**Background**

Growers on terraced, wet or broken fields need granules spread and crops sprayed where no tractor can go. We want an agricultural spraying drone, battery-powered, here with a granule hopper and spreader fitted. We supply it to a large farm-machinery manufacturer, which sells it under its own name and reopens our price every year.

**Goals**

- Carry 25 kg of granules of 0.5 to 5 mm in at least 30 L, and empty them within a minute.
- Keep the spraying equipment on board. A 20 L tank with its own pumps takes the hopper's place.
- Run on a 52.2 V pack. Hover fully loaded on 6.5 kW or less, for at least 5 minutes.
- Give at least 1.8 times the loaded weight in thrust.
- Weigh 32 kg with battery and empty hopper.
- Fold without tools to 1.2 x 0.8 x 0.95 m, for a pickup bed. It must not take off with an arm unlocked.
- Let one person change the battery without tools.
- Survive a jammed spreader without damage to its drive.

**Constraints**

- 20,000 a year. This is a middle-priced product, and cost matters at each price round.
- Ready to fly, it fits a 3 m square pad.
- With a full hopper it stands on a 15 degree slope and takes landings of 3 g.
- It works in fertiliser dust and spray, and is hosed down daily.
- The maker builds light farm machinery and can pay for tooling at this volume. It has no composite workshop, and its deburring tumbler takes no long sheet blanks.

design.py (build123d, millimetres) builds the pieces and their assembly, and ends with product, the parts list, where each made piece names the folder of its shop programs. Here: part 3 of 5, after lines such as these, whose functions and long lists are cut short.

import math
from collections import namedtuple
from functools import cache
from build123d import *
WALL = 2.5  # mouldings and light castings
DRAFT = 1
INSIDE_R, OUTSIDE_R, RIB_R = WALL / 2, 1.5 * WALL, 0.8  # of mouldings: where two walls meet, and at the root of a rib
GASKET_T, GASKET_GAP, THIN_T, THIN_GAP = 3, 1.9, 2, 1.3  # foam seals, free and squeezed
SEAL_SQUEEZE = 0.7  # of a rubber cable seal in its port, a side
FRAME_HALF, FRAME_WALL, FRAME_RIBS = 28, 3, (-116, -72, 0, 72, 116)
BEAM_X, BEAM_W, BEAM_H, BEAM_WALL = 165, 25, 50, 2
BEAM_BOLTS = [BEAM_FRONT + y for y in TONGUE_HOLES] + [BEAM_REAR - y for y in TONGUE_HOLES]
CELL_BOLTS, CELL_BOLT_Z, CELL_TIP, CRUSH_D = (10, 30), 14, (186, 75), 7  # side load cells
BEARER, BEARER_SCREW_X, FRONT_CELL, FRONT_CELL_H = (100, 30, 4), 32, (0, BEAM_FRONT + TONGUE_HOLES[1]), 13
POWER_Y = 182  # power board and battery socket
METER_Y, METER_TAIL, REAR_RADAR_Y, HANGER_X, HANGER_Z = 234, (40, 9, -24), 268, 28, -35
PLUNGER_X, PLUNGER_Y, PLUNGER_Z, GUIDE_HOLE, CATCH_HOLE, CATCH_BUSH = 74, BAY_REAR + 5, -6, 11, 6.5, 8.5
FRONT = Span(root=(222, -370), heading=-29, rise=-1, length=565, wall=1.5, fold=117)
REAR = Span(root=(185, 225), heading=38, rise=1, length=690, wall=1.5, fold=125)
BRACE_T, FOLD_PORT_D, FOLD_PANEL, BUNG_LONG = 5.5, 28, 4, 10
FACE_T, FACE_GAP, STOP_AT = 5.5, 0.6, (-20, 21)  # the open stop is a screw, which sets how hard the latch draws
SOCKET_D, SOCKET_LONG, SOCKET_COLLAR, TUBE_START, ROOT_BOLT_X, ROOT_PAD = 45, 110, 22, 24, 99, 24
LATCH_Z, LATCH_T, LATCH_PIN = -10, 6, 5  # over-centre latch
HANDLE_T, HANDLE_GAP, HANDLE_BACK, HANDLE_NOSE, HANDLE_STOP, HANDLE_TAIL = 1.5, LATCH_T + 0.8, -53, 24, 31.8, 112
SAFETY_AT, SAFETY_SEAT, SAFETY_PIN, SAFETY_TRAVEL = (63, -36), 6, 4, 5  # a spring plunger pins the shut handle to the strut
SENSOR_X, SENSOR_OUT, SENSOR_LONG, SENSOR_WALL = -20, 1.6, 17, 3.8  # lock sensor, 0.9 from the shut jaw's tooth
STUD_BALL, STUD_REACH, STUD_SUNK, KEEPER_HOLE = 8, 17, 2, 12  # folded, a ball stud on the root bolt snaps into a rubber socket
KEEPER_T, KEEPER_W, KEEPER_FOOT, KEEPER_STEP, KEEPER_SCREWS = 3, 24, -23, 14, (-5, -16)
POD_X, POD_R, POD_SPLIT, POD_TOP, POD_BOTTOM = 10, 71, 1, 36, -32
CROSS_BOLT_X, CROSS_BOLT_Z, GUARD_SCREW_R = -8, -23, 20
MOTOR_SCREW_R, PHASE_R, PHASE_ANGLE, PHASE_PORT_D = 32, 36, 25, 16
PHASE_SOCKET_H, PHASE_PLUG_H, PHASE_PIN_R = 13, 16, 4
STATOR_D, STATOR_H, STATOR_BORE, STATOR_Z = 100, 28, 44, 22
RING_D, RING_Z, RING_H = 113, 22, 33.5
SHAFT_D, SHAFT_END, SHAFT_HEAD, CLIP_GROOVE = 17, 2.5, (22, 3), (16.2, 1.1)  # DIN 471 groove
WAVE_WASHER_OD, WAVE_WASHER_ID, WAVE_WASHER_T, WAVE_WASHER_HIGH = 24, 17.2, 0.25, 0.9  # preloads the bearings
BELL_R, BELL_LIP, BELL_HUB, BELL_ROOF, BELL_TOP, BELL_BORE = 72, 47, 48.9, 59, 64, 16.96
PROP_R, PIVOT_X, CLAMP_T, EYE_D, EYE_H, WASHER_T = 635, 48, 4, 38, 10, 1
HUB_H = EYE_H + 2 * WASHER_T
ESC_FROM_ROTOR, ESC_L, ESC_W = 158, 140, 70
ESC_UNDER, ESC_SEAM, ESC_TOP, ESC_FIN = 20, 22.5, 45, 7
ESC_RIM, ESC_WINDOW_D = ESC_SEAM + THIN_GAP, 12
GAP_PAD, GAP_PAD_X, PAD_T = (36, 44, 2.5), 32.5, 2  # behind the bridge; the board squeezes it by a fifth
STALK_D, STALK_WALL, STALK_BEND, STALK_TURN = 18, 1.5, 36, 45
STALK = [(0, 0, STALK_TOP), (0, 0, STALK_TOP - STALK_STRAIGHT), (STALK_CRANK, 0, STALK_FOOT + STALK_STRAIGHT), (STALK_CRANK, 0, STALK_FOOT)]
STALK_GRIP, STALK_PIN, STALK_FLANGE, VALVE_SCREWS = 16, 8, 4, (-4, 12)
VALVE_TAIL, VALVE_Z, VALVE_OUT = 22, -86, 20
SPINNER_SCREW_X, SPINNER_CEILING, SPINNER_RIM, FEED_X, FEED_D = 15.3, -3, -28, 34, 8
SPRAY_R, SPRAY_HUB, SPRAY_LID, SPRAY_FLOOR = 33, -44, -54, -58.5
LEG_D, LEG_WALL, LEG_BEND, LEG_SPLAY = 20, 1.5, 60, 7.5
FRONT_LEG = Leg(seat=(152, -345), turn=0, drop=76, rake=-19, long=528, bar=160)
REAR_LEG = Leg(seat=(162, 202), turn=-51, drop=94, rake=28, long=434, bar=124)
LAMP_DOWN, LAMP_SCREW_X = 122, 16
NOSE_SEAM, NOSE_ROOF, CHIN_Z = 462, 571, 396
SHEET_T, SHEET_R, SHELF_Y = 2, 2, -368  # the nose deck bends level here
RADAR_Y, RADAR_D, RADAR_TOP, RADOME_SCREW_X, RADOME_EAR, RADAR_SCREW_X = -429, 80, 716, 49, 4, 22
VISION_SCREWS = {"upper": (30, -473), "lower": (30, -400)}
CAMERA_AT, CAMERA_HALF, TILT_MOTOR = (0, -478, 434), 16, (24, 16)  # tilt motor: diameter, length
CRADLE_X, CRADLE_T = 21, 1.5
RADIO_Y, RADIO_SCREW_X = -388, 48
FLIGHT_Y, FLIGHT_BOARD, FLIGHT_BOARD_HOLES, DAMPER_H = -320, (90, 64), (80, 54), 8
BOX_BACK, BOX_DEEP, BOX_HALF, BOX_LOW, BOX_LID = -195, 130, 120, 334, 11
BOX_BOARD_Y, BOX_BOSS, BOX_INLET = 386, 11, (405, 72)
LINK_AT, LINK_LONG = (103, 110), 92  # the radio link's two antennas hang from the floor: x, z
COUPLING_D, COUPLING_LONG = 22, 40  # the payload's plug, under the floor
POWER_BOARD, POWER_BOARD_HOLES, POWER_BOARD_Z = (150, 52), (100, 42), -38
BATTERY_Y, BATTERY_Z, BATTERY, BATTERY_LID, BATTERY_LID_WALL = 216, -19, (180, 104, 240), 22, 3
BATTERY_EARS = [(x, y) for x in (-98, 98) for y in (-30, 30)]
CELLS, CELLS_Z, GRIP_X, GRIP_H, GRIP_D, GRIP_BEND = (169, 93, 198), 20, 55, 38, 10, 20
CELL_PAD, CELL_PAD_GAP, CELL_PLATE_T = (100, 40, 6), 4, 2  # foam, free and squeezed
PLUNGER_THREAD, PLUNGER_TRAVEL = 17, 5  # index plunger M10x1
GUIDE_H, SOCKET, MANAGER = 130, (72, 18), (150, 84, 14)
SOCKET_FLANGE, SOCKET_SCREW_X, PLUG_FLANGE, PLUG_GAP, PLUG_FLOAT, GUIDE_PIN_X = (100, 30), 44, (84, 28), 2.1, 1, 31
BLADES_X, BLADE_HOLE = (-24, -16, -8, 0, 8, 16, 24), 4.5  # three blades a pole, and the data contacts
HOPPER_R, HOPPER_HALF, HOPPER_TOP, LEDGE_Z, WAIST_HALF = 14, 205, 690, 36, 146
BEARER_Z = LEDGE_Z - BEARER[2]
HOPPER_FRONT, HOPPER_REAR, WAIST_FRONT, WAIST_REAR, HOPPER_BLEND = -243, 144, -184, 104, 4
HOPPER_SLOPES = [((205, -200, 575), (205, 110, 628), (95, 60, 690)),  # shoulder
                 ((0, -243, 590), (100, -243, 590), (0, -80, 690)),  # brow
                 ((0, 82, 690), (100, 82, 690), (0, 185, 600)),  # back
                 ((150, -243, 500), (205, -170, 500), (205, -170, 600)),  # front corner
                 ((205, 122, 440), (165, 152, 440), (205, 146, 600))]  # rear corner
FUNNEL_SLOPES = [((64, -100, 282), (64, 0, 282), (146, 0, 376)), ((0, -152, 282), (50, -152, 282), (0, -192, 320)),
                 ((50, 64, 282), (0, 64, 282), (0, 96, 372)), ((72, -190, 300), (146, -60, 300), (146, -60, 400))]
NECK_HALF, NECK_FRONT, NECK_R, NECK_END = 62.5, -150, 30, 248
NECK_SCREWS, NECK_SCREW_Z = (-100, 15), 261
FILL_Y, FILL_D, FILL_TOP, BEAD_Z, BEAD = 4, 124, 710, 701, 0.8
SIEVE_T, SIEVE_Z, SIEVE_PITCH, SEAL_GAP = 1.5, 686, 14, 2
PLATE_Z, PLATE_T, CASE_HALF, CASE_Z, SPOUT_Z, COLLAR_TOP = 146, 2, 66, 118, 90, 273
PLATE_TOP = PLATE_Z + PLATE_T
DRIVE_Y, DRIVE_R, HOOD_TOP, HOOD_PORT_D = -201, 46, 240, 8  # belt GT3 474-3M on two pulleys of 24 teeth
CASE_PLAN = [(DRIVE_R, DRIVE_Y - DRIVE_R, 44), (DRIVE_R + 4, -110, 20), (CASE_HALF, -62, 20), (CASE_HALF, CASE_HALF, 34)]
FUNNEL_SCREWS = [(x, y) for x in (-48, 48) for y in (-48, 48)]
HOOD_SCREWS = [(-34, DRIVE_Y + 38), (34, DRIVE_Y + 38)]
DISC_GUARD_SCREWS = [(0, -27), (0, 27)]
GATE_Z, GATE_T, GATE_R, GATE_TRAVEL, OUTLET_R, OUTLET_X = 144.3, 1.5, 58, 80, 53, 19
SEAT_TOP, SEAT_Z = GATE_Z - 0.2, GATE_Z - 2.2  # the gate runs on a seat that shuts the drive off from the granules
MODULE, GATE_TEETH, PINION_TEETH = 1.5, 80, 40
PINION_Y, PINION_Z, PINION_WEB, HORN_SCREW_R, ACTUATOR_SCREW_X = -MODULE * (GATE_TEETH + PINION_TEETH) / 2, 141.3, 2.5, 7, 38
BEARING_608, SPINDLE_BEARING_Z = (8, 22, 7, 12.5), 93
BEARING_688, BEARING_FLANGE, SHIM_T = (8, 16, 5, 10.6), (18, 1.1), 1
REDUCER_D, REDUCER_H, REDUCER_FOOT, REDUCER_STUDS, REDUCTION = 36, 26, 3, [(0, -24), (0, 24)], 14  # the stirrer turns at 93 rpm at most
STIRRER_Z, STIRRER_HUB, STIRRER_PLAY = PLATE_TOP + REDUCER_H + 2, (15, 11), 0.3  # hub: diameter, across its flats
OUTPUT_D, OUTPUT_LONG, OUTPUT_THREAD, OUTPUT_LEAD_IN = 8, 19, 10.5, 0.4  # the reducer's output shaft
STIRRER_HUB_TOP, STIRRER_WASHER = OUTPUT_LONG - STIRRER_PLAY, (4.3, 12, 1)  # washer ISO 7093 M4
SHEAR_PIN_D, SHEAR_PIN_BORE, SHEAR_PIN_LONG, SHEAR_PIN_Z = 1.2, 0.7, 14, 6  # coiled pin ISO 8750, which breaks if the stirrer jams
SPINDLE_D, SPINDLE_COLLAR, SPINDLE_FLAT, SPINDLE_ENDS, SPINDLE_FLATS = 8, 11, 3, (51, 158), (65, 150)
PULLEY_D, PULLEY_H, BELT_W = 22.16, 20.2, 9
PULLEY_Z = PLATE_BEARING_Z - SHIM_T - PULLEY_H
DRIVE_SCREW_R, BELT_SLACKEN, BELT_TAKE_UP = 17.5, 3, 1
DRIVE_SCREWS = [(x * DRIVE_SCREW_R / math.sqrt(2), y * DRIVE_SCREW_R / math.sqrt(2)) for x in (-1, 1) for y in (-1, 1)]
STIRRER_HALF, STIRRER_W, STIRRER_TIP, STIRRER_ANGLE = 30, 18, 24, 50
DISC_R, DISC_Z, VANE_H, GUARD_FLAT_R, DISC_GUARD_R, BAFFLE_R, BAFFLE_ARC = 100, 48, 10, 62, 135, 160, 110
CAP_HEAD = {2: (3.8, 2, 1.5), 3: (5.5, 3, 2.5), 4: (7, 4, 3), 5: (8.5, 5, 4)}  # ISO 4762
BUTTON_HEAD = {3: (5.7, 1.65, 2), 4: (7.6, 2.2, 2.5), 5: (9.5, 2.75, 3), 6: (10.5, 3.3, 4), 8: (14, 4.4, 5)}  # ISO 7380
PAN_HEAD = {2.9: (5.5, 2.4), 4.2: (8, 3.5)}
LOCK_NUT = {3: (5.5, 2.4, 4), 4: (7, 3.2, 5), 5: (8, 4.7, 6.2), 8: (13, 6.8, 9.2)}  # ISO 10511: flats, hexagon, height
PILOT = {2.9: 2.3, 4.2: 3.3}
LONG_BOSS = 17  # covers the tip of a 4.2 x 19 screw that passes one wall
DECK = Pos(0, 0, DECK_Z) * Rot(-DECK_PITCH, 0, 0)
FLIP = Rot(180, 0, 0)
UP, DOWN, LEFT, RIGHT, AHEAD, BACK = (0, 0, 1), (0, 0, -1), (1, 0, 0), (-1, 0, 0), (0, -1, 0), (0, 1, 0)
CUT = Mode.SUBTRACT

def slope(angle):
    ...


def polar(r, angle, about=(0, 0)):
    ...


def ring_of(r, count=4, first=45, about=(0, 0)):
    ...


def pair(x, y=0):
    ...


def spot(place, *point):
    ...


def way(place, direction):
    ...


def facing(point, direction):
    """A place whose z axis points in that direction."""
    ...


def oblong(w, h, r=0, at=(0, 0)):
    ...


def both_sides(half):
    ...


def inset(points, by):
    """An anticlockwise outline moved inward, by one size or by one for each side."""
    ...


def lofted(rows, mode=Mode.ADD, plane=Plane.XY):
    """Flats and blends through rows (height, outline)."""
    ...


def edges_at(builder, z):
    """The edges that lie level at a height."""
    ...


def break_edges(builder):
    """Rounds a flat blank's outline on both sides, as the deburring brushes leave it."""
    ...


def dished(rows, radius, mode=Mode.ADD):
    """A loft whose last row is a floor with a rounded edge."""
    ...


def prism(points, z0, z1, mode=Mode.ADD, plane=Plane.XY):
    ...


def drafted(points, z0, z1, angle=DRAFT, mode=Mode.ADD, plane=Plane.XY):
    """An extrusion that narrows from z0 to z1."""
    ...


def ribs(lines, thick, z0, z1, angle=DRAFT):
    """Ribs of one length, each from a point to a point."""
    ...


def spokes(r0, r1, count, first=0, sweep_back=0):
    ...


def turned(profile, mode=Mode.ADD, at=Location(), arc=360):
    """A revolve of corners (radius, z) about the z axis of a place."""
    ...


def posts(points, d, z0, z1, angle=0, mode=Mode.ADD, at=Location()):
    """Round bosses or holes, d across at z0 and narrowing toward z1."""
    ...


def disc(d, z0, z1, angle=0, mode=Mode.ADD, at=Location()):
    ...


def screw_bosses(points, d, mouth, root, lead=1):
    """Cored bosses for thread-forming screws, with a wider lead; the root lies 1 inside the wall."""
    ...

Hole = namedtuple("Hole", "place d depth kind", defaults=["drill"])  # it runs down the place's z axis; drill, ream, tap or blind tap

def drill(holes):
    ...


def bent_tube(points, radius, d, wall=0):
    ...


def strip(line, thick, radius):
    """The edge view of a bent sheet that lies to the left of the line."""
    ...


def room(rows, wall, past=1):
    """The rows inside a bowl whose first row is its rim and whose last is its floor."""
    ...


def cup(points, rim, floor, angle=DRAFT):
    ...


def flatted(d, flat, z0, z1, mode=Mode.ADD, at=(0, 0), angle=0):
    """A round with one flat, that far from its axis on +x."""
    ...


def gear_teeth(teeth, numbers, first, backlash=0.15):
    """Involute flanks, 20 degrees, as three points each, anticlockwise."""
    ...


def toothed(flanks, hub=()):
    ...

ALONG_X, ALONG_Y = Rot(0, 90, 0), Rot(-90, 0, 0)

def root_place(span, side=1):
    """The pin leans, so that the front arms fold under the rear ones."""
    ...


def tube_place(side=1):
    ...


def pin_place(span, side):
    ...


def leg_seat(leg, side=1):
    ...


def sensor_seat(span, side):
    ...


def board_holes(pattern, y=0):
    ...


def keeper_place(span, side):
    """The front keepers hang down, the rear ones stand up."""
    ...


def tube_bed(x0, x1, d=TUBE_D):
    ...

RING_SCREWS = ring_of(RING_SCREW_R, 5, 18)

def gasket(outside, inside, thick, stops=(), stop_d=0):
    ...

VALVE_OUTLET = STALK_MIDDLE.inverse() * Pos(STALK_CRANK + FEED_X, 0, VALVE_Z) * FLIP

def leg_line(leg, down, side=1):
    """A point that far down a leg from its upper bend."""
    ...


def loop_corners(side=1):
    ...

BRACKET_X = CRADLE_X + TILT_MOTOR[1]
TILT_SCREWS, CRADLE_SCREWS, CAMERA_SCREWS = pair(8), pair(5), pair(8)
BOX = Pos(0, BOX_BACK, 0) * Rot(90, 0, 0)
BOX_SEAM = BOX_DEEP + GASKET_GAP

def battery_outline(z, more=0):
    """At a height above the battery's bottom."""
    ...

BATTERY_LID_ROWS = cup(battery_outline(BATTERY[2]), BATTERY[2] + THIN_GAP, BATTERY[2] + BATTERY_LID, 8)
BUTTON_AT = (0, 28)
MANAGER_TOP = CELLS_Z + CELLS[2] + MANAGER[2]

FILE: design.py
def make_battery_lid():
    rim, top = (z for z, _ in BATTERY_LID_ROWS)
    with BuildPart() as lid:
        dished(BATTERY_LID_ROWS, 1.5 * BATTERY_LID_WALL)
        for y in (-30, 30):
            drafted(oblong(2 * BATTERY_EARS[-1][0] + 10, 12, 4, (0, y)), rim, rim + WALL)
        dished(room(BATTERY_LID_ROWS, BATTERY_LID_WALL), BATTERY_LID_WALL / 2, CUT)
        ribs([((x, -17), (x, 17)) for x in range(-45, 46, 15)], 2.4, top - 1, MANAGER_TOP + CELL_PAD_GAP, 0.6)  # hold the cells down
        fillet(lid.edges(Select.NEW), RIB_R)
        posts(BATTERY_EARS, 6, rim + 1, BATTERY[2], DRAFT)  # it stops on these
        posts(BATTERY_EARS, 3.2, BATTERY[2], rim + WALL, mode=CUT)
        posts(pair(GRIP_X), 5.5, top - BATTERY_LID_WALL, top, mode=CUT)
        posts([BUTTON_AT], 16, top - BATTERY_LID_WALL, top, mode=CUT)
    return lid.part


def make_battery_gasket():
    return gasket(battery_outline(BATTERY[2]), battery_outline(BATTERY[2], -4), THIN_T)


def make_cell_plate():
    return make_block(*CELLS[:2], CELL_PLATE_T, 4)


def make_cell_pad():
    """Presses on the stack, and gives as the cells swell."""
    return make_block(*CELL_PAD, 5)


GRIP = [(-GRIP_X, 0, 0), (-GRIP_X, 0, GRIP_H), (GRIP_X, 0, GRIP_H), (GRIP_X, 0, 0)]


def grip_holes():
    return [Hole(Pos(x, y) * FLIP, 5, 11, "blind tap") for x, y in pair(GRIP_X)]


def make_battery_handle():
    with BuildPart() as handle:
        bent_tube(GRIP, GRIP_BEND, GRIP_D)
        drill(grip_holes())
    return handle.part


# ---------------------------------------------------------------- hopper

def flats(triples):
    """(point, outward normal) of each flat and of its mirror image."""
    for a, b, c in triples:
        normal = (Vector(b) - Vector(a)).cross(Vector(c) - Vector(a)).normalized()
        yield Vector(a), normal
        if abs(normal.X) > 1e-6:
            yield Vector(-a[0], *a[1:]), Vector(-normal.X, normal.Y, normal.Z)


def pillow(faces, wall):
    """A block cut to its flats, all edges rounded, that far inside the hopper's skin."""
    with BuildPart() as block:
        Box(2000, 2000, 2000)
        for point, normal in faces:
            split(bisect_by=Plane(Vector(point) - Vector(normal) * HOPPER_R, z_dir=normal), keep=Keep.BOTTOM)
        offset(amount=HOPPER_R - wall, kind=Kind.ARC)
    return block.part


@cache
def hopper_body(wall=0, past=0):
    on_deck = lambda point, normal: (spot(DECK, *point), way(DECK, normal))
    sides = lambda half: [((half, 0, 0), LEFT), ((-half, 0, 0), RIGHT)]
    r = FILL_D / 2 - wall
    with BuildPart() as body:
        add(pillow([*sides(HOPPER_HALF), *flats(HOPPER_SLOPES), ((0, 0, HOPPER_TOP), UP), ((0, HOPPER_FRONT, 0), AHEAD),
                    on_deck((0, 0, LEDGE_Z), DOWN), on_deck((0, HOPPER_REAR, 0), BACK)], wall))
        add(pillow([*sides(WAIST_HALF), *flats(FUNNEL_SLOPES), ((0, 0, COLLAR_TOP + 2), DOWN), on_deck((0, 0, LEDGE_Z + 50), UP),
                    ((0, BOX_BACK + 4, 0), AHEAD), on_deck((0, WAIST_FRONT, 0), AHEAD), on_deck((0, WAIST_REAR, 0), BACK)], wall))
        fillet(body.edges(Select.NEW), HOPPER_BLEND + wall)
        prism(inset(neck_outline(), wall), NECK_END - past, COLLAR_TOP + 40)
        fillet(body.edges(Select.NEW), HOPPER_BLEND + wall)
        turned([(0, HOPPER_TOP - 30), (r, HOPPER_TOP - 30), (r, BEAD_Z - 2), (r + BEAD, BEAD_Z), (r, BEAD_Z + 4), (r, FILL_TOP + past), (0, FILL_TOP + past)], at=Pos(0, FILL_Y))
        fillet(body.edges(Select.NEW), HOPPER_BLEND + wall)
    return body.part


def neck_outline(more=0, front=NECK_FRONT):
    return both_sides([(NECK_HALF + more, front - more, NECK_R + more), (NECK_HALF + more, NECK_HALF + more, NECK_R + more)])


BEARERS = [DECK * Pos(x, y, BEARER_Z) * Rot(0, 0, 90) for x, y in pair(*CELL_TIP)] + [DECK * Pos(*FRONT_CELL, BEARER_Z)]
NECK_SEATS = [facing((side * NECK_HALF, y, NECK_SCREW_Z), (side, 0, 0)) for side in (1, -1) for y in NECK_SCREWS]
# Rivet nuts: over the side load cells, for the bearers, and round the neck
HOPPER_SEATS = [bearer * Pos(x, 0, BEARER[2]) * FLIP for x in (0, -BEARER_SCREW_X, BEARER_SCREW_X) for bearer in BEARERS[:3 if x else 2]] + NECK_SEATS


def hopper_holes():
    return [Hole(seat, 7, WALL + 1) for seat in HOPPER_SEATS]


def make_hopper_bearer():
    """Spreads a load cell's push over the hopper's ledge"""
    holes = [(0, 0), *pair(BEARER_SCREW_X)]
    with BuildPart() as bearer:
        drafted(oblong(*BEARER[:2], 8), BEARER[2], 0, 1.5)
        posts(holes, 5.5, 0, BEARER[2], -5, CUT)
        posts(holes, 11, BEARER[2] - 1, BEARER[2], -10, CUT)  # for the rivet nuts' heads
    return bearer.part


def make_hopper():
    with BuildPart() as hopper:
        add(hopper_body())
        add(hopper_body(WALL, 1), mode=CUT)
        drill(hopper_holes())
    return hopper.part


LID_UNDER, LID_RIM, LID_BRIM = FILL_TOP + SIEVE_T + SEAL_GAP, BEAD_Z - 5, 9


def make_hopper_lid():
    """Snaps over the neck's bead."""
    r, top, rim = FILL_D / 2, LID_UNDER + 2, LID_RIM
    with BuildPart() as lid:
        turned([(0, LID_UNDER), (r + BEAD - 0.15, LID_UNDER), (r + BEAD + 0.1, BEAD_Z), (r + 0.25, BEAD_Z - 1.6), (r + BEAD + 0.4, rim),
                (r + LID_BRIM, rim), (r + LID_BRIM, rim + 2), (r + 3.3, rim + 2, 1), (r + 2.9, top, 2), (0, top)])
        ribs([pair(40, y) for y in (-20, 0, 20)], 1.4, top - 0.5, top + 1.5)
    return lid.part


def make_lid_seal():
    """Cut 0.7 oversize, so that it stays in the lid."""
    return make_ring(FILL_D - 20, FILL_D + 2, GASKET_T)


def sieve_profile(wall=0):
    r, top = FILL_D / 2 - WALL - 0.4 - wall, FILL_TOP + SIEVE_T
    return [(0, SIEVE_Z + wall), (r - 2, SIEVE_Z + wall, 3 - wall), (r, top), (0, top)]


def make_sieve():
    """Keeps lumps out."""
    with BuildPart() as sieve:
        turned(sieve_profile())
        disc(FILL_D, FILL_TOP + 0.1, FILL_TOP + SIEVE_T)  # 0.1 for the trim of the neck
        turned(sieve_profile(SIEVE_T), CUT)
        with BuildSketch(Plane.XY.offset(SIEVE_Z)):
            with Locations([(x, y) for x in range(-42, 43, SIEVE_PITCH) for y in range(-42, 43, SIEVE_PITCH) if math.hypot(x, y) < 45]):
                Rectangle(11, 11)
        extrude(amount=SIEVE_T, mode=CUT)
    return sieve.part


# ---------------------------------------------------------------- spreader

def funnel_outline(z, front):
    return neck_outline(1.05 + WALL + (z - NECK_SCREW_Z) * slope(0.6), front)


FUNNEL_FRONT = [(COLLAR_TOP, NECK_FRONT), (NECK_END - 4, NECK_FRONT), (176, -NECK_HALF), (PLATE_TOP, -NECK_HALF)]  # (z, y)
FUNNEL_ROWS = [(z, funnel_outline(z, front)) for z, front in FUNNEL_FRONT]
CASE_ROWS = cup(both_sides(CASE_PLAN), PLATE_Z, CASE_Z)


def funnel_room(wall):
    return [(z + rise, inset(funnel_outline(z + rise, front), wall)) for (z, front), rise in zip(FUNNEL_FRONT, (0, wall / 2, wall / 2, wall))]


def funnel_form(builder, rows, radii):
    """The front slopes between two rounded bends."""
    lofted(rows)
    for (z, _), radius in zip(rows[1:], radii):
        fillet(edges_at(builder, z).sort_by(Axis.Y)[:3], radius)


def make_funnel(moulded=False):
    with BuildPart() as funnel:
        funnel_form(funnel, FUNNEL_ROWS, (OUTSIDE_R, INSIDE_R))
        with BuildPart(mode=CUT) as hollow:
            funnel_form(hollow, funnel_room(WALL), (INSIDE_R, OUTSIDE_R))
            fillet(edges_at(hollow, PLATE_TOP + WALL), INSIDE_R)
        disc(2 * OUTLET_R + 2, PLATE_TOP, PLATE_TOP + WALL, -30, CUT)
        posts(FUNNEL_SCREWS, 4.5, PLATE_TOP, PLATE_TOP + WALL, mode=CUT)
        if not moulded:
            drill(funnel_holes())
    return funnel.part


def funnel_holes():
    return [Hole(seat * Pos(0, 0, WALL + 1.2), 5.5, 3) for seat in NECK_SEATS]


def outlets(turn=0):
    """Two sectors, one on each side of the belt."""
    with BuildSketch() as windows:
        with PolarLocations(0, 2, turn):
            Polygon((OUTLET_X, -OUTLET_X * slope(38)), polar(90, -38), polar(90, 38), (OUTLET_X, OUTLET_X * slope(38)), align=None)
        Circle(OUTLET_R, mode=Mode.INTERSECT)
        fillet(windows.vertices(), 2)
    return windows.sketch


def make_outlet_plate():
    with BuildPart() as plate:
        prism(both_sides(CASE_PLAN), 0, PLATE_T)
        break_edges(plate)
        extrude(outlets(), PLATE_T, mode=CUT)
        for points, d in ((FUNNEL_SCREWS + HOOD_SCREWS, 4.5), ([(0, 0)], BEARING_688[1] + 0.1), ([(0, PINION_Y)], 21), (pair(ACTUATOR_SCREW_X, PINION_Y), 3.4), (REDUCER_STUDS, 3)):
            posts(points, d, 0, PLATE_T, mode=CUT)
        with BuildSketch(Plane((0, DRIVE_Y + (BELT_SLACKEN - BELT_TAKE_UP) / 2, 0))):  # the motor slides in to take the belt, and out to tighten it
            for points, d in (([(0, 0)], 20.2), (DRIVE_SCREWS, 3.4)):
                with Locations(points):
                    SlotCenterToCenter(BELT_SLACKEN + BELT_TAKE_UP, d, rotation=90)
        extrude(amount=PLATE_T, mode=CUT)
    return plate.part


def make_gate():
    """Drawn shut; it opens anticlockwise."""
    with BuildPart() as gate:
        disc(2 * GATE_R, 0, GATE_T)
        extrude(toothed(gear_teeth(GATE_TEETH, range(-20, 3), -90), hub=[(0, 0)]), GATE_T)
        extrude(outlets(-GATE_TRAVEL), GATE_T, mode=CUT)
        disc(BEARING_688[1] + 0.2, 0, GATE_T, mode=CUT)  # turns round the upper bearing
    return gate.part


def make_gate_seat():
    """Its posts set the gate's play under the outlet plate."""
    with BuildPart() as seat:
        drafted(oblong(2 * GATE_R + 2, 2 * GATE_R - 2, 14), SEAT_Z, SEAT_TOP)
        posts(FUNNEL_SCREWS, 8.8, SEAT_TOP - 1, PLATE_Z, DRAFT)
        extrude(Pos(0, 0, SEAT_Z) * outlets(), SEAT_TOP - SEAT_Z, mode=CUT)
        disc(BEARING_688[1] + 1, SEAT_Z, SEAT_TOP, mode=CUT)
        posts(FUNNEL_SCREWS, 4.5, SEAT_Z, PLATE_Z, -DRAFT, CUT)
    return seat.part


def make_gate_pinion():
    top = PLATE_Z - PINION_Z - 0.3
    with BuildPart() as pinion:
        extrude(toothed(gear_teeth(PINION_TEETH, range(PINION_TEETH), 90 + 180 / PINION_TEETH)), top)
        disc(50, top, PINION_WEB, 10, CUT)
        disc(6.1, 0, PINION_WEB, mode=CUT)
        posts(ring_of(HORN_SCREW_R), 3.2, 0, PINION_WEB, mode=CUT)
    return pinion.part


def spout_rows():
    return [(SEAT_Z, oblong(117, 82, 14)), (CASE_Z, oblong(118, 83, 14)), (SPOUT_Z, oblong(90, 76, 14))]


def chute_rows(side):
    rows = [(GATE_Z, 56, 38.5, 18.2), (CASE_Z + 0.5, 55.7, 38.2, 18.5), (SPOUT_Z, 42.2, 35.4, 18.8)]
    return [(z, [(side * near, -y, 2), (side * far, -y, 11.5), (side * far, y, 11.5), (side * near, y, 2)][::side]) for z, far, y, near in rows]


def make_drive_case():
    floor, seat = CASE_Z + WALL, BEARING_608[1] / 2 + 0.1  # bond line
    with BuildPart() as case:
        lofted(CASE_ROWS)
        dished(room(CASE_ROWS, WALL), INSIDE_R, CUT)
        lofted(spout_rows())
        for z in (floor, CASE_Z):  # the spout's root, on both sides of the floor
            fillet(case.faces().filter_by(Axis.Z).filter_by_position(Axis.Z, z - 0.1, z + 0.1)[0].inner_wires().edges(), INSIDE_R)
        for side in (1, -1):
            lofted(chute_rows(side), CUT)
        dished([(GATE_Z, oblong(32.4, 77, 2)), (CASE_Z, oblong(31.8, 76.4, 2)), (SPOUT_Z + WALL, oblong(31.2, 71, 2))], INSIDE_R, CUT)  # the spindle's well
        drafted(oblong(30, 20, at=(0, -40)), GATE_Z, floor, mode=CUT)  # the belt's way
        turned([(0, SPOUT_Z + 1), (seat + 2.8, SPOUT_Z + 1), (seat + 2.6, SPINDLE_BEARING_Z + 8), (0, SPINDLE_BEARING_Z + 8)])
        turned([(0, SPOUT_Z), (9, SPOUT_Z), (9, SPINDLE_BEARING_Z), (seat, SPINDLE_BEARING_Z), (seat, SPINDLE_BEARING_Z + 7.4), (seat + 0.5, SPINDLE_BEARING_Z + 8), (0, SPINDLE_BEARING_Z + 8)], CUT)
        screw_bosses(FUNNEL_SCREWS, 4.2, SEAT_Z, floor - 1)
        screw_bosses(HOOD_SCREWS, 4.2, PLATE_Z, floor - 1)
        posts(DRIVE_SCREWS, 5, CASE_Z, floor, mode=CUT, at=Pos(0, DRIVE_Y))  # drains, through which the key reaches the motor's screws
        posts(DISC_GUARD_SCREWS, 8.8, SPOUT_Z + 1, SPOUT_Z + LONG_BOSS, 0.5)
        posts(DISC_GUARD_SCREWS, PILOT[4.2], SPOUT_Z, SPOUT_Z + LONG_BOSS, -0.6, CUT)
    return case.part


def hood_profile(wall=0):
    return [(0, PLATE_TOP), (DRIVE_R - 2 - wall, PLATE_TOP), (DRIVE_R - 4 - wall, HOOD_TOP - wall, 16 - wall), (0, HOOD_TOP - wall)]


def make_drive_hood():
    ears = [(x, y - DRIVE_Y) for x, y in HOOD_SCREWS]
    with BuildPart() as hood:
        turned(hood_profile())
        drafted(oblong(84, 40, 7, (0, 26)), PLATE_TOP, PLATE_TOP + WALL)
        turned(hood_profile(WALL), CUT)
        posts(ears, 4.5, PLATE_TOP, PLATE_TOP + WALL, mode=CUT)
        disc(HOOD_PORT_D, HOOD_TOP - WALL, HOOD_TOP, mode=CUT)  # the motor's lead
    return hood.part


def spindle_holes():
    return [Hole(Pos(0, 0, SPINDLE_ENDS[0]) * FLIP, 4, 10, "blind tap")]


def spindle_flats():
    """For the disc, the pulley's set screw and the reducer."""
    return [(SPINDLE_ENDS[0] - 1, SPINDLE_FLATS[0]), (PULLEY_Z + 12, PULLEY_Z + 20), (SPINDLE_FLATS[1], SPINDLE_ENDS[1] + 1)]


def make_spindle():
    r, collar, (low, high) = SPINDLE_D / 2, SPINDLE_COLLAR / 2, SPINDLE_ENDS
    shoulder = SPINDLE_BEARING_Z + BEARING_608[2]
    with BuildPart() as spindle:
        turned([(0, low), (r - 0.4, low), (r, low + 0.4), (r, shoulder), (collar, shoulder), (collar, PULLEY_Z), (r, PULLEY_Z), (r, high - 0.4), (r - 0.4, high), (0, high)])
        for z0, z1 in spindle_flats():
            prism(oblong(4, 12, at=(SPINDLE_FLAT + 2, 0)), z0, z1, CUT)
        drill(spindle_holes())
    return spindle.part


def stirrer_line():
    x, z = polar(STIRRER_TIP, STIRRER_ANGLE, (STIRRER_HALF, 0))
    return [(-x, z), (-STIRRER_HALF, 0), (STIRRER_HALF, 0), (x, z)]


def two_flats(d, across, z0, z1, mode=Mode.ADD, at=(0, 0)):
    with BuildSketch(Plane((*at, z0))) as section:
        Circle(d / 2)
        Rectangle(d, across, mode=Mode.INTERSECT)
    extrude(section.sketch, z1 - z0, mode=mode)


def make_stirrer():
    """Its tips hang down over the outlets."""
    with BuildPart() as stirrer:
        prism(strip(stirrer_line(), SHEET_T, SHEET_R), -STIRRER_W / 2, STIRRER_W / 2, plane=Plane.XZ)
        two_flats(*(size + 0.2 for size in STIRRER_HUB), 0, SHEET_T, CUT)
    return stirrer.part


def stirrer_hub_holes():
    d = STIRRER_HUB[0]
    return [Hole(Pos(0, d / 2, SHEAR_PIN_Z) * ALONG_Y, SHEAR_PIN_D, d), Hole(Pos(0, 0, STIRRER_HUB_TOP), OUTPUT_D, STIRRER_HUB_TOP, "ream")]


def make_stirrer_hub():
    """Its flats turn the stirrer. It sits greased on the reducer's round shaft, so that the shear pin alone drives it"""
    (d, across), foot, lead = STIRRER_HUB, STIRRER_PLAY, OUTPUT_LEAD_IN
    with BuildPart() as hub:
        disc(d, foot, STIRRER_HUB_TOP)
        drill(stirrer_hub_holes())
        chamfer(edges_at(hub, foot), lead)
        for side in (1, -1):
            prism(oblong(d, d, at=(0, side * (across + d) / 2)), 0, SHEET_T + STIRRER_PLAY, CUT)
    return hub.part


def make_spreader_disc():
    top = DISC_Z + 2.8
    with BuildPart() as wheel:
        turned([(0, DISC_Z), (DISC_R, DISC_Z), (DISC_R - 0.2, top), (6.8, top, 2), (6, SPINDLE_BEARING_Z), (0, SPINDLE_BEARING_Z)])
        ribs(spokes(24, DISC_R - 3, 6, sweep_back=14), 2.4, top - 1, top + VANE_H)  # vanes
        fillet(wheel.edges(Select.NEW), INSIDE_R)
        flatted(SPINDLE_D + 0.35, SPINDLE_FLAT + 0.18, SPINDLE_FLATS[0], top, CUT, angle=0.6)
        disc(SPINDLE_D + 0.4, SPINDLE_FLATS[0] - 0.5, SPINDLE_BEARING_Z, -0.5, CUT)
        disc(4.4, DISC_Z, top, mode=CUT)
    return wheel.part


def guard_line(r):
    """The disc guard's top at a radius."""
    return r, SPOUT_Z - max(r - GUARD_FLAT_R, 0) * slope(9)


def make_disc_guard():
    under = lambda r: (r, guard_line(r)[1] - WALL)
    with BuildPart() as guard:
        turned([under(0), under(GUARD_FLAT_R), (*under(BAFFLE_R - WALL - 1), 2), (BAFFLE_R - WALL, DISC_Z), (BAFFLE_R, DISC_Z), (*guard_line(BAFFLE_R - 1), 4), guard_line(GUARD_FLAT_R), guard_line(0)])
        turned(oblong(60, 60, at=(DISC_GUARD_R + 30, DISC_Z + 20)), CUT, Rot(0, 0, 90 + BAFFLE_ARC / 2), 360 - BAFFLE_ARC)  # the skirt stays at the rear, to shield the legs
        posts([polar(BAFFLE_R - 8, 90 + side * (BAFFLE_ARC / 2 - 2)) for side in (1, -1)], 5, guard_line(BAFFLE_R - 8)[1] - 1, SPOUT_Z + 28, 0.6)  # a post at each end of the skirt
        for side in (1, -1):
            prism(chute_rows(side)[-1][1], SPOUT_Z - WALL, SPOUT_Z, CUT)
        disc(18, SPOUT_Z - WALL, SPOUT_Z, mode=CUT)
        posts(DISC_GUARD_SCREWS, 4.5, SPOUT_Z - WALL, SPOUT_Z, mode=CUT)
    return guard.part


# ---------------------------------------------------------------- bought parts

@cache
def make_ring(bore, outside, high):
    with BuildPart() as ring:
        with BuildSketch():
            Circle(outside / 2)
            Circle(bore / 2, mode=CUT)
        extrude(amount=high)
    return ring.part


def hexagon(across, z0, z1, mode=Mode.ADD):
    prism(ring_of(across / math.sqrt(3), 6, 0), z0, z1, mode)


def shank(d, long):
    return [(0, -long), (0.38 * d, -long), (d / 2, 0.12 * d - long), (d / 2, 0)]


@cache
def make_cap_screw(d, long):
    head, high, key = CAP_HEAD[d]
    with BuildPart() as screw:
        turned(shank(d, long) + [(head / 2, 0), (head / 2, 0.9 * high), (0.45 * head, high), (0, high)])
        hexagon(key, 0.45 * high, high, CUT)
    return screw.part


@cache
def make_button_screw(d, long):
    head, high, key = BUTTON_HEAD[d]
    with BuildPart() as screw:
        turned(shank(d, long) + [(head / 2, 0), (head / 2, 0.5 * high, 0.6 * high), (0.62 * key, high), (0, high)])
        hexagon(key, 0.4 * high, high, CUT)
    return screw.part


@cache
def make_tapping_screw(d, long):
    head, high = PAN_HEAD[d]
    with BuildPart() as screw:
        turned([(0, -long), (0.1 * d, -long), (d / 2, 0.8 * d - long), (d / 2, 0), (head / 2, 0), (head / 2, high, 0.45 * high), (0, high)])
        for w, h in ((d, d / 4), (d / 4, d)):
            prism(oblong(w, h), high / 2, high, CUT)
    return screw.part


@cache
def make_lock_nut(d):
    across, body, high = LOCK_NUT[d]
    with BuildPart() as nut:
        hexagon(across, 0, body)
        disc(0.94 * across, body, high, 18)
        disc(d, 0, high, mode=CUT)
    return nut.part


def make_thin_nut(d):
    with BuildPart() as nut:
        hexagon(LOCK_NUT[d][0], 0, d / 2)
        disc(d, 0, d / 2, mode=CUT)
    return nut.part


@cache
def make_dowel(d, long):
    with BuildPart() as pin:
        Cylinder(d / 2, long, align=(Align.CENTER, Align.CENTER, Align.MIN))
        chamfer(pin.edges().filter_by(GeomType.CIRCLE), d / 10)
    return pin.part


def make_inner_ring(size):
    return make_ring(size[0], size[3], size[2])


def make_outer_ring(size):
    return make_ring(size[3] + 0.1, size[1], size[2])


def make_flanged_ring():
    with BuildPart() as ring:
        add(make_outer_ring(BEARING_688))
        with Locations((0, 0, BEARING_688[2] - BEARING_FLANGE[1])):
            add(make_ring(BEARING_688[1] - 1, *BEARING_FLANGE))
    return ring.part


def waved_circle(radius):
    turns = [math.radians(10 * i) for i in range(36)]
    wave = (WAVE_WASHER_HIGH - WAVE_WASHER_T) / 2
    return Edge.make_spline([(radius * math.cos(a), radius * math.sin(a), wave + wave * math.cos(3 * a)) for a in turns], periodic=True)


def make_wave_washer():
    with BuildPart() as washer:
        sheet = Face.make_surface_from_curves(waved_circle(WAVE_WASHER_ID / 2), waved_circle(WAVE_WASHER_OD / 2))  # the waved underside
        extrude(sheet, amount=WAVE_WASHER_T, dir=(0, 0, 1))
    return washer.part


def make_circlip():
    r = CLIP_GROOVE[0] / 2
    with BuildPart() as clip:
        posts([(0, 0.5)], 2 * r + 3.7, 0, 1)
        prism(oblong(10, 6, 1, (0, -r - 0.6)), 0, 1)
        disc(2 * r, 0, 1, mode=CUT)
        prism(oblong(3.3, 12, at=(0, -r)), 0, 1, CUT)
        posts(pair(3.3, -r - 1.6), 1.7, 0, 1, mode=CUT)
    return clip.part


def make_rivet_nut():
    with BuildPart() as nut:
        turned([(2.5, -12), (3.5, -12), (3.5, 0), (5, 0), (5, 1), (2.8, 1), (2.8, -6.5), (2.5, -6.5)])
    return nut.part


def make_grommet(hole, panel=WALL, wall=2):
    r = hole / 2
    with BuildPart() as grommet:
        turned([(r - wall, 1.5), (r - wall, -panel - 1.5), (r + wall / 2, -panel - 1.5), (r + wall / 2, -panel), (r, -panel), (r, 0), (r + 3, 0), (r + 3, 1.5, 1)])
    return grommet.part


def make_port_seal(hole, panel, leads, lip=1.5):
    """A split grommet that grips each lead, about the middle of its panel."""
    r, half = hole / 2, panel / 2
    with BuildPart() as seal:
        disc(hole + 2 * SEAL_SQUEEZE, -half - 1.5, half + 1.5)
        for side in (1, -1) if lip else ():
            disc(2 * (r + lip), side * half, side * (half + 1.5))
        for x, y, d in leads:
            posts([(x, y)], d, -half - 1.5, half + 1.5, mode=CUT)
    return seal.part


def make_window():
    with BuildPart() as window:
        disc(ESC_WINDOW_D - 0.1, -0.6, -2.6)
    return window.part


def make_phase_socket():
    """On the stator's leads."""
    with BuildPart() as socket:
        disc(PHASE_PORT_D - 0.1, 0, PHASE_SOCKET_H)
        posts(ring_of(PHASE_PIN_R, 3, 0), 5, 0, 10, mode=CUT)
    return socket.part


def make_phase_plug():
    with BuildPart() as plug:
        disc(PHASE_PORT_D - 0.5, 0, -PHASE_PLUG_H)
        posts(ring_of(PHASE_PIN_R, 3, 0), 5, 0, 9)
    return plug.part


def make_payload_socket():
    with BuildPart() as socket:
        disc(COUPLING_D, -12, 13)
        disc(COUPLING_D + 7, 0, 3)
    return socket.part


def make_socket_nut():
    with BuildPart() as nut:
        hexagon(27, 0, 4)
        disc(COUPLING_D, 0, 4, mode=CUT)
    return nut.part


def make_payload_plug():
    r = COUPLING_D / 2
    with BuildPart() as plug:
        turned([(0, 13), (r, 13), (r, 4), (r + 3, 4), (r + 3, 20, 1), (r, 20), (r - 2, COUPLING_LONG, 1), (0, COUPLING_LONG)])
    return plug.part


def make_link_antenna():
    with BuildPart() as antenna:
        turned(shank(8, 10) + [(10, 0), (10, 14, 2), (5.5, 36, 20), (4.5, LINK_LONG, 4), (0, LINK_LONG)])
    return antenna.part


def make_ball_stud():
    with BuildPart() as stud:
        hexagon(8, 0, 10)
        disc(5, 10, STUD_REACH)
        with Locations((0, 0, STUD_REACH)):
            Sphere(STUD_BALL / 2)
        disc(5, 0, 8.5, mode=CUT)
    return stud.part


def make_stud_socket():
    r, ball, back = KEEPER_HOLE / 2, STUD_BALL / 2, -KEEPER_T - 2
    with BuildPart() as socket:
        turned([(ball, back), (r + 1, back), (r + 1, -KEEPER_T), (r, -KEEPER_T), (r, 0), (r + 2, 0), (r + 2, 3.5), (ball + 1.5, 3.5), (ball - 0.8, 1), (ball - 0.8, 0.4), (ball, -1)])
    return socket.part


def make_safety_body():
    with BuildPart() as body:
        disc(SAFETY_SEAT + 0.08, 0.1 - HANDLE_T, 0)
        disc(9, 0, 10)
        disc(SAFETY_PIN + 0.06, -HANDLE_T, 10, mode=CUT)
    return body.part


def make_safety_pin():
    with BuildPart() as pin:
        turned(shank(SAFETY_PIN, SAFETY_TRAVEL + 1)[:-1] + [(SAFETY_PIN / 2, 10.1), (4, 10.1), (4, 13), (5.5, 14), (5.5, 16, 1), (0, 16)])
    return pin.part


def make_stator():
    """36 wound teeth on a spoked lamination stack."""
    with BuildPart() as stator:
        with BuildSketch():
            Circle(STATOR_D / 2)
            Circle(STATOR_BORE / 2, mode=CUT)
            with PolarLocations(STATOR_D / 2, 36):
                Rectangle(5, 2.4, mode=CUT)
            with PolarLocations(28.5, 12):
                Circle(4.5, mode=CUT)
        extrude(amount=STATOR_H)
        turned(oblong(12, STATOR_H + 8, 3.5, (41, STATOR_H / 2)))
    return stator.part

def make_magnet_ring():
    """42 magnets in a steel ring with a tapped end."""
    with BuildPart() as ring:
        with BuildSketch():
            Circle(RING_D / 2)
            Circle(STATOR_D / 2 + 0.5, mode=CUT)
            with PolarLocations(STATOR_D / 2 + 1.5, 42):
                Rectangle(4, 1.5, mode=CUT)
        extrude(amount=STATOR_H)
        turned([(STATOR_D / 2 + 0.5, STATOR_H), (RING_D / 2, STATOR_H), (RING_D / 2, RING_H - 0.5), (RING_D / 2 - 0.5, RING_H), (STATOR_D / 2 + 0.5, RING_H)])
        posts(RING_SCREWS, 3, STATOR_H + 0.2, RING_H, mode=CUT)
    return ring.part


def make_block(w, h, high, r=2):
    with BuildPart() as block:
        with BuildSketch():
            RectangleRounded(w, h, r)
        extrude(amount=high)
    return block.part


def make_lock_sensor():
    with BuildPart() as sensor:
        disc(8, SENSOR_OUT, SENSOR_OUT - SENSOR_LONG + 4)
        hexagon(10, SENSOR_OUT - SENSOR_LONG + 4, SENSOR_OUT - SENSOR_LONG)
    return sensor.part


def make_side_cell():
    """A bending beam; x = 0 on the side beam's face."""
    tip = (CELL_TIP[0] - BEAM_X - BEAM_W / 2, CELL_TIP[1])
    with BuildPart() as cell:
        prism([(0, 0), (15, 0), (15, 84), (1.5, 84), (1.5, 40), (0, 40)], -10, 10)
        for z in (1, -1):
            posts([tip], 11, z * 10, z * (BEARER_Z - CELL_BOLT_Z))
        prism(oblong(22, 13, 6, (54, 0)), 0, 15, CUT, Plane.YZ)
        posts([(y, 0) for y in CELL_BOLTS], 5, 0, 15, mode=CUT, at=Plane.YZ.location)
        posts([tip], 5.5, -30, 30, mode=CUT)
    return cell.part


def make_front_cell():
    with BuildPart() as cell:
        disc(26, 0, 11)
        disc(12, 11, FRONT_CELL_H)
        disc(5, 0, 10.5, mode=CUT)
    return cell.part


def make_plunger_body():
    with BuildPart() as body:
        turned([(0, -PLUNGER_THREAD), (4.4, -PLUNGER_THREAD), (5, 0.6 - PLUNGER_THREAD), (5, 0), (0, 0)])
        hexagon(13, 0, 6)
        disc(5.06, -PLUNGER_THREAD, 6, mode=CUT)
    return body.part


def make_plunger_pin():
    with BuildPart() as pin:
        turned(shank(5, PLUNGER_THREAD + PLUNGER_TRAVEL)[:-1] + [(2.5, 6.3), (6.5, 6.3), (6.5, 13, 8), (11, 19, 3), (9, 25, 5), (0, 26.3)])
    return pin.part


def make_spinner_motor():
    with BuildPart() as motor:
        disc(36, 0, -24)
        disc(8.2, -4, -24, mode=CUT)
        posts(pair(SPINNER_SCREW_X), 3, 0, -7, mode=CUT)
    return motor.part


def make_spinner_shaft():
    with BuildPart() as shaft:
        disc(8, SPINNER_CEILING - 4.1, SPRAY_HUB)
        flatted(5, 2, SPRAY_FLOOR + 2.2, SPRAY_HUB)
        disc(3, SPRAY_FLOOR, SPRAY_FLOOR + 10, mode=CUT)
    return shaft.part


def make_valve():
    """Sits on the stalk, which runs along z."""
    with BuildPart() as valve:
        prism(oblong(28, 26, 5, (0, 19)), -20, 20)
        disc(STALK_D, -20, 20, mode=CUT)
        for d, mode in ((8, Mode.ADD), (6, CUT)):
            posts([(0, VALVE_TAIL)], d, -12, 28, mode=mode)
            disc(d, 0, VALVE_OUT, mode=mode, at=VALVE_OUTLET)
        posts([(0, -z) for z in VALVE_SCREWS], 3, 5, 17, mode=CUT, at=ALONG_Y)
    return valve.part


def make_flow_meter():
    """Two channels; the liquid tank's pumps plug into its rear couplings when that tank is fitted."""
    with BuildPart() as meter:
        prism(oblong(2 * HANGER_X + 12, 14, 4), -3, 0)
        prism(oblong(42, 30, 4), -34, 0)
        disc(8, -METER_TAIL[0], METER_TAIL[0], at=Pos(0, *METER_TAIL[1:]) * ALONG_X)
        posts(pair(11, 24), 14, 0, 30, at=ALONG_Y)
        for side in (1, -1):
            disc(6, side * 9, side * METER_TAIL[0], mode=CUT, at=Pos(0, *METER_TAIL[1:]) * ALONG_X)
        posts(pair(11, 24), 8, -4, 30, mode=CUT, at=ALONG_Y)
        posts(pair(HANGER_X), 4.5, -3, 0, mode=CUT)
    return meter.part


def make_rear_radar():
    with BuildPart() as radar:
        prism(oblong(2 * HANGER_X + 14, 30, 4, (0, 8)), -3, 0)
        drafted(oblong(84, 70, 12, (0, 30)), -16, -42, 5, plane=Plane.XZ)
        posts(pair(HANGER_X), 4.5, -3, 0, mode=CUT)
    return radar.part


def make_front_radar():
    with BuildPart() as radar:
        disc(66, 0, 30)
        prism(oblong(64, 20, 3), 30, 165)
        posts(pair(RADAR_SCREW_X), 4, 0, 10, mode=CUT)
    return radar.part


def make_stereo_camera():
    with BuildPart() as camera:
        prism(oblong(76, 40, 6, (0, -14)), 0, WALL)
        prism(oblong(140, 22, 9, (0, 11)), 22, 46, plane=Plane.XZ)
        posts(pair(58, 11), 17, 46, 50, 10, at=Plane.XZ.location)
        posts(pair(58, 11), 11, 50, 48, 30, CUT, Plane.XZ.location)
        posts([(0, 44)], RADAR_D + 6, 0, WALL, mode=CUT)
        posts(pair(VISION_SCREWS["upper"][0]), 3.2, 0, WALL, mode=CUT)
    return camera.part


def make_ground_camera():
    with BuildPart() as camera:
        prism(oblong(76, 20, 5, (0, -4)), 0, WALL)
        drafted(oblong(140, 22, 9, (0, -17)), 0, 9, 5)
        posts(pair(58, -17), 12, 9, 7, 30, CUT)
        posts(pair(VISION_SCREWS["lower"][0]), 3.2, 0, WALL, mode=CUT)
    return camera.part


def make_radio():
    with BuildPart() as radio:
        prism(oblong(2 * RADIO_SCREW_X + 12, 40, 4), -18, 0)
        posts(pair(RADIO_SCREW_X), 3, 0, -8, mode=CUT)
    return radio.part


def make_antenna():
    with BuildPart() as antenna:
        disc(28, 0, 8)
        disc(18, 8, 78)
    return antenna.part


def make_tilt_stator():
    with BuildPart() as stator:
        disc(TILT_MOTOR[0], CRADLE_X + 8.1, BRACKET_X, at=Plane.YZ.location)
        disc(5.1, CRADLE_X + 8, BRACKET_X - 2, mode=CUT, at=Plane.YZ.location)
        posts(TILT_SCREWS, 2, BRACKET_X, BRACKET_X - 5, mode=CUT, at=Plane.YZ.location)
    return stator.part


def make_tilt_rotor():
    with BuildPart() as rotor:
        disc(TILT_MOTOR[0], CRADLE_X, CRADLE_X + 8, at=Plane.YZ.location)
        disc(5, CRADLE_X + 8, BRACKET_X - 2.1, at=Plane.YZ.location)
        posts(CRADLE_SCREWS, 2, CRADLE_X, CRADLE_X + 6, mode=CUT, at=Plane.YZ.location)
    return rotor.part


def make_pilot_camera():
    with BuildPart() as camera:
        prism(oblong(2 * CAMERA_HALF, 26, 8), -CAMERA_HALF, 10, plane=Plane.XZ)
        turned([(0, 10), (11, 10), (10, 21), (7, 21), (6, 19.5), (0, 20.5)], at=Plane.XZ.location)
        posts(CAMERA_SCREWS, 2, CAMERA_HALF, CAMERA_HALF - 6, mode=CUT, at=ALONG_Y)
    return camera.part


def make_lamp():
    """Its foot sits on a leg that runs along x; its face stands upright, with ten lenses."""
    face = Pos(4, 0, 34) * Rot(0, -FRONT_LEG.rake, 0)
    with BuildPart() as lamp:
        prism(oblong(24, 2 * LAMP_SCREW_X + 8, 3), 1, 14)
        prism(oblong(20, 20, 3), 14, 42)
        prism(oblong(68, 32, 4), 0, 20, plane=Plane(face))
        posts([(x, y) for x in range(-24, 25, 12) for y in (-7, 7)], 10, 20, 17, 35, CUT, face)
        tube_bed(-20, 20, LEG_D)
        posts([(0, -LAMP_SCREW_X), (0, LAMP_SCREW_X)], 3, 1, 10, mode=CUT)
    return lamp.part


def make_battery_socket():
    """Two taper pins find the plug before the blades do."""
    high, frame = BATTERY_Z - POWER_BOARD_Z, -FRAME_HALF - POWER_BOARD_Z
    with BuildPart() as socket:
        prism(oblong(*SOCKET, 2), 0, high)
        prism(oblong(*SOCKET_FLANGE, 4), 0, frame - GASKET_GAP)
        posts(pair(SOCKET_SCREW_X), 6, 0, frame)
        posts(pair(SOCKET_SCREW_X), 3, 2, frame, mode=CUT)
        for x in BLADES_X:
            lofted([(high, oblong(2, 12, at=(x, 0))), (high + 10, oblong(2, 12, at=(x, 0))), (high + 12, oblong(0.8, 10, at=(x, 0)))])
        for x, y in pair(GUIDE_PIN_X):
            turned([(0, high), (2, high), (2, high + 12.5), (0.6, high + 16), (0, high + 16)], at=Pos(x, y))
    return socket.part


def make_battery_plug():
    flange = WALL + PLUG_GAP
    with BuildPart() as plug:
        prism(oblong(*SOCKET, 2), 0, flange)
        prism(oblong(*PLUG_FLANGE, 2), flange, CELLS_Z - CELL_PLATE_T)
        for x in BLADES_X:
            lofted([(0, oblong(4, 14.4, at=(x, 0))), (1.5, oblong(2.08, 12.4, at=(x, 0))), (13, oblong(2.08, 12.4, at=(x, 0)))], CUT)  # lined with contact springs
        for x, y in pair(GUIDE_PIN_X):
            turned([(0, 0), (3.2, 0), (2.1, 1.5), (2.1, 16.8), (0, 16.8)], CUT, Pos(x, y))
    return plug.part


def make_catch_bush():
    with BuildPart() as bush:
        disc(CATCH_BUSH - 0.1, 0, -6.5)
        disc(CATCH_HOLE, 0, -5.5, mode=CUT)
    return bush.part


def make_battery_button():
    with BuildPart() as button:
        turned([(0, -14), (8, -14), (8, -8), (8.5, -3.1), (8, -3.1), (8, 0), (9.5, 0), (9, 1.5), (6, 1.5), (6, 2.5), (0, 2.5)])
    return button.part


def make_drive_motor():
    with BuildPart() as motor:
        turned([(4.1, -2), (10, -2), (10, 0), (21, 0), (21, 32), (28, 32), (28, 82, 2), (0, 82), (0, 10), (4.1, 10)])
        posts(DRIVE_SCREWS, 3, 0, 8, mode=CUT)
    return motor.part


def make_drive_shaft():
    with BuildPart() as shaft:
        disc(SPINDLE_D, 9.9, -4)
        flatted(SPINDLE_D, SPINDLE_FLAT, -24, -4)
    return shaft.part


def make_reducer_case():
    """Centres on the flange of the plate's bearing."""
    with BuildPart() as case:
        turned([(0, 0), (REDUCER_D / 2, 0), (REDUCER_D / 2, REDUCER_H - 4), (11, REDUCER_H), (0, REDUCER_H)])
        prism(oblong(12, 2 * REDUCER_STUDS[1][1] + 10, 4), 0, REDUCER_FOOT)
        disc(BEARING_FLANGE[0] + 0.05, 0, BEARING_FLANGE[1] + 0.1, mode=CUT)
        disc(16.1, 0, REDUCER_H, mode=CUT)
        posts(REDUCER_STUDS, 3.4, 0, REDUCER_FOOT, mode=CUT)
    return case.part


def make_reducer_input():
    with BuildPart() as sun:
        disc(16, 2.2, 12)
        flatted(SPINDLE_D + 0.04, SPINDLE_FLAT + 0.02, 2.2, 11, CUT)
    return sun.part


OUTPUT_END = STIRRER_Z - PLATE_TOP + OUTPUT_LONG


def make_reducer_output():
    """The stirrer's washer is screwed tight on the shaft's end, and clamps neither hub nor stirrer."""
    shoulder = STIRRER_Z - PLATE_TOP
    with BuildPart() as carrier:
        disc(16, 12.2, shoulder)
        disc(OUTPUT_D - 0.05, shoulder, OUTPUT_END)
        chamfer(edges_at(carrier, OUTPUT_END), OUTPUT_LEAD_IN)
        disc(4, OUTPUT_END - OUTPUT_THREAD, OUTPUT_END, mode=CUT)
        disc(SHEAR_PIN_D, -OUTPUT_D, OUTPUT_D, mode=CUT, at=Pos(0, 0, shoulder + SHEAR_PIN_Z) * ALONG_Y)
    return carrier.part


def make_shear_pin():
    with BuildPart() as pin:
        add(make_dowel(SHEAR_PIN_D, SHEAR_PIN_LONG))
        disc(SHEAR_PIN_BORE, 0, SHEAR_PIN_LONG, mode=CUT)
    return pin.part


def make_stud(d, long):
    with BuildPart() as stud:
        turned(shank(d, long) + [(0, 0)], at=FLIP)
    return stud.part


def make_neck_seal():
    """Foam tape round the inside of the funnel's collar."""
    with BuildPart() as tape:
        prism(neck_outline(1), 0, 6)
        prism(neck_outline(-0.5), 0, 6, CUT)
    return tape.part


def make_pulley():
    with BuildPart() as pulley:
        r = PULLEY_D / 2
        turned([(4, 0), (13, 0), (13, 1.2), (r, 1.2), (r, 11.5), (13, 11.5), (13, 12.7), (8, 12.7), (8, PULLEY_H), (4, PULLEY_H)])
        disc(4, 0, 8, mode=CUT, at=Pos(0, 0, 16) * ALONG_X)
    return pulley.part


def make_damper():
    return make_ring(3, 8, DAMPER_H)


def make_set_screw(d, long):
    with BuildPart() as screw:
        turned(shank(d, long) + [(0, 0)])
        hexagon(d / 2, -2, 0, CUT)
    return screw.part


def make_belt():
    with BuildPart() as belt:
        with BuildSketch():
            with Locations((0, DRIVE_Y / 2)):
                SlotCenterToCenter(-DRIVE_Y, PULLEY_D + 2.4, rotation=90)
                SlotCenterToCenter(-DRIVE_Y, PULLEY_D, rotation=90, mode=CUT)
        extrude(amount=BELT_W)
    return belt.part


def make_gate_actuator():
    with BuildPart() as actuator:
        prism(oblong(2 * ACTUATOR_SCREW_X + 10, 14, 4), 0, 7)
        prism(oblong(28, 54, 5, (0, -15)), 0, 32)
        disc(10.2, 0, 8, mode=CUT)
        posts(pair(ACTUATOR_SCREW_X), 3, 0, 7, mode=CUT)
    return actuator.part


HORN_FACE = PINION_Z + PINION_WEB - PLATE_TOP


def make_actuator_shaft():
    """With its round horn."""
    with BuildPart() as shaft:
        disc(10, 7.9, HORN_FACE)
        disc(20, -0.2, HORN_FACE)
        disc(6, HORN_FACE, HORN_FACE - 2)
        posts(ring_of(HORN_SCREW_R), 3, HORN_FACE, 0, mode=CUT)
    return shaft.part


# ---------------------------------------------------------------- places

class Arm:
    """The places of one arm's pieces. side: 1 on the left; spin: 1 anticlockwise from above; phase: of the blades against the arm."""

    def __init__(self, name, span, side, spin, phase):
        self.name, self.span, self.side, self.spin, self.phase = name, span, side, spin, phase
        self.hand = -span.rise * side  # 1 where it folds anticlockwise
        self.hinge, self.pin = DECK * root_place(span, side), DECK * pin_place(span, side)
        self.latch = self.hinge * Pos(0, 0, side * LATCH_Z)
        self.safety = self.latch * Pos(*SAFETY_AT) * Rot(90 - 90 * self.hand, 0, 0) * Pos(0, 0, HANDLE_GAP / 2 + HANDLE_T)
        self.sensor, self.keeper = DECK * sensor_seat(span, side), DECK * keeper_place(span, side)
        self.tube = self.hinge * tube_place(side)
        self.stud = self.tube * facing((ROOT_BOLT_X, ROOT_PAD, 0), BACK)
        self.port = self.hinge * facing((-FACE_GAP - FOLD_PANEL, 0, 0), RIGHT)
        self.bung = self.tube * Plane((ROOT_BOLT_X + 2.5 + BUNG_LONG * (self.hand < 0), 0, 0), BACK, (self.hand, 0, 0)).location
        self.esc = self.tube * Pos(span.length - ESC_FROM_ROTOR, 0) * ALONG_Y
        self.pod = self.tube * Pos(span.length, 0) * Rot(90 - 90 * self.hand, 0, 0)
        self.motor = self.pod * Pos(0, 0, POD_TOP)
        self.phases = self.motor * Pos(*polar(PHASE_R, -self.hand * PHASE_ANGLE))
        self.rotor = self.motor * Rot(0, 0, phase)
        self.hub = self.rotor * Pos(0, 0, BELL_TOP)
        self.blades = [self.hub * Rot(0, 0, turn) * Pos(PIVOT_X, 0, CLAMP_T + HUB_H / 2) for turn in (0, 180)]
        self.stalk = self.pod * Pos(CROSS_BOLT_X, 0, POD_BOTTOM) * Rot(0, 0, -side * STALK_TURN)
        self.spinner = self.stalk * Pos(STALK[-1])


ARMS = [Arm("front left", FRONT, 1, -1, 30), Arm("front right", FRONT, -1, 1, 57), Arm("rear left", REAR, 1, 1, 98), Arm("rear right", REAR, -1, -1, -17)]
FRONT_ARMS, REAR_ARMS = ARMS[:2], ARMS[2:]
SIDES = (1, -1)
LEGS = [(leg, side) for leg in (FRONT_LEG, REAR_LEG) for side in SIDES]
LEG_SEATS = [DECK * leg_seat(leg, side) for leg, side in LEGS]
PACK = DECK * Pos(0, BATTERY_Y, BATTERY_Z)
PACK_TOP = BATTERY[2] + BATTERY_LID
CAMERA = Pos(CAMERA_AT)
STIRRER = Pos(0, 0, STIRRER_Z) * Rot(0, 0, 90)
GROUND_CAMERA = Pos(0, VISION_SCREWS["lower"][1], CHIN_Z) * Rot(0, 180, 0)
DAMPER_Z = FRAME_HALF + SHEET_T
CELL_COUNT = 14
ESC_PCB = Pos(0, 0, ESC_TOP - WALL - PAD_T) * FLIP
POWER_PCB, FLIGHT_PCB = DECK * Pos(0, POWER_Y, POWER_BOARD_Z) * FLIP, DECK * Pos(0, FLIGHT_Y, DAMPER_Z + DAMPER_H)
HUB_PCB, PAYLOAD_PCB = BOX * Pos(0, BOX_BOARD_Y, BOX_BOSS), BOX * Pos(0, BOX_BOARD_Y, BOX_SEAM) * FLIP


def leg_run(leg, side):
    return leg_line(leg, 1, side) - leg_line(leg, 0, side)


def tee_place(leg, side):
    inward = Vector(-side, 0, 0)
    return Plane(origin=leg_line(leg, leg.bar, side), x_dir=inward, z_dir=leg_run(leg, side).cross(inward)).location


def lamp_place(side):
    run = leg_run(FRONT_LEG, side)
    return Plane(origin=leg_line(FRONT_LEG, LAMP_DOWN, side), x_dir=run, z_dir=run.cross(Vector(LEFT))).location


def foot_place(leg, side):
    corners = loop_corners(side)
    before, corner, after = corners[1:4] if leg is FRONT_LEG else corners[4:7]
    a, b = (before - corner).normalized(), (after - corner).normalized()
    axis, centre = a.cross(b).normalized(), corner + (a + b).normalized() * (LEG_BEND / math.sin(math.radians(a.get_angle(b)) / 2))
    return Plane(origin=centre, x_dir=Vector(DOWN) + axis * axis.Z, z_dir=axis).location


TEES, FEET, LAMPS = [tee_place(*leg) for leg in LEGS], [foot_place(*leg) for leg in LEGS], [lamp_place(side) for side in SIDES]


def above(place, points, z=0):
    """Places of screws or nuts that bear on a face from above."""
    return [place * Pos(x, y, z) for x, y in points]


def below(place, points, z=0):
    return [seat * FLIP for seat in above(place, points, z)]


WORLD = Location()
CELL_STOPS = [(side * CELL_TIP[0], CELL_TIP[1]) for side in SIDES]
BEAM_BOLT_POINTS = [(side * BEAM_X, y) for side in SIDES for y in BEAM_BOLTS]
DAMPERS = board_holes(FLIGHT_BOARD_HOLES, FLIGHT_Y)
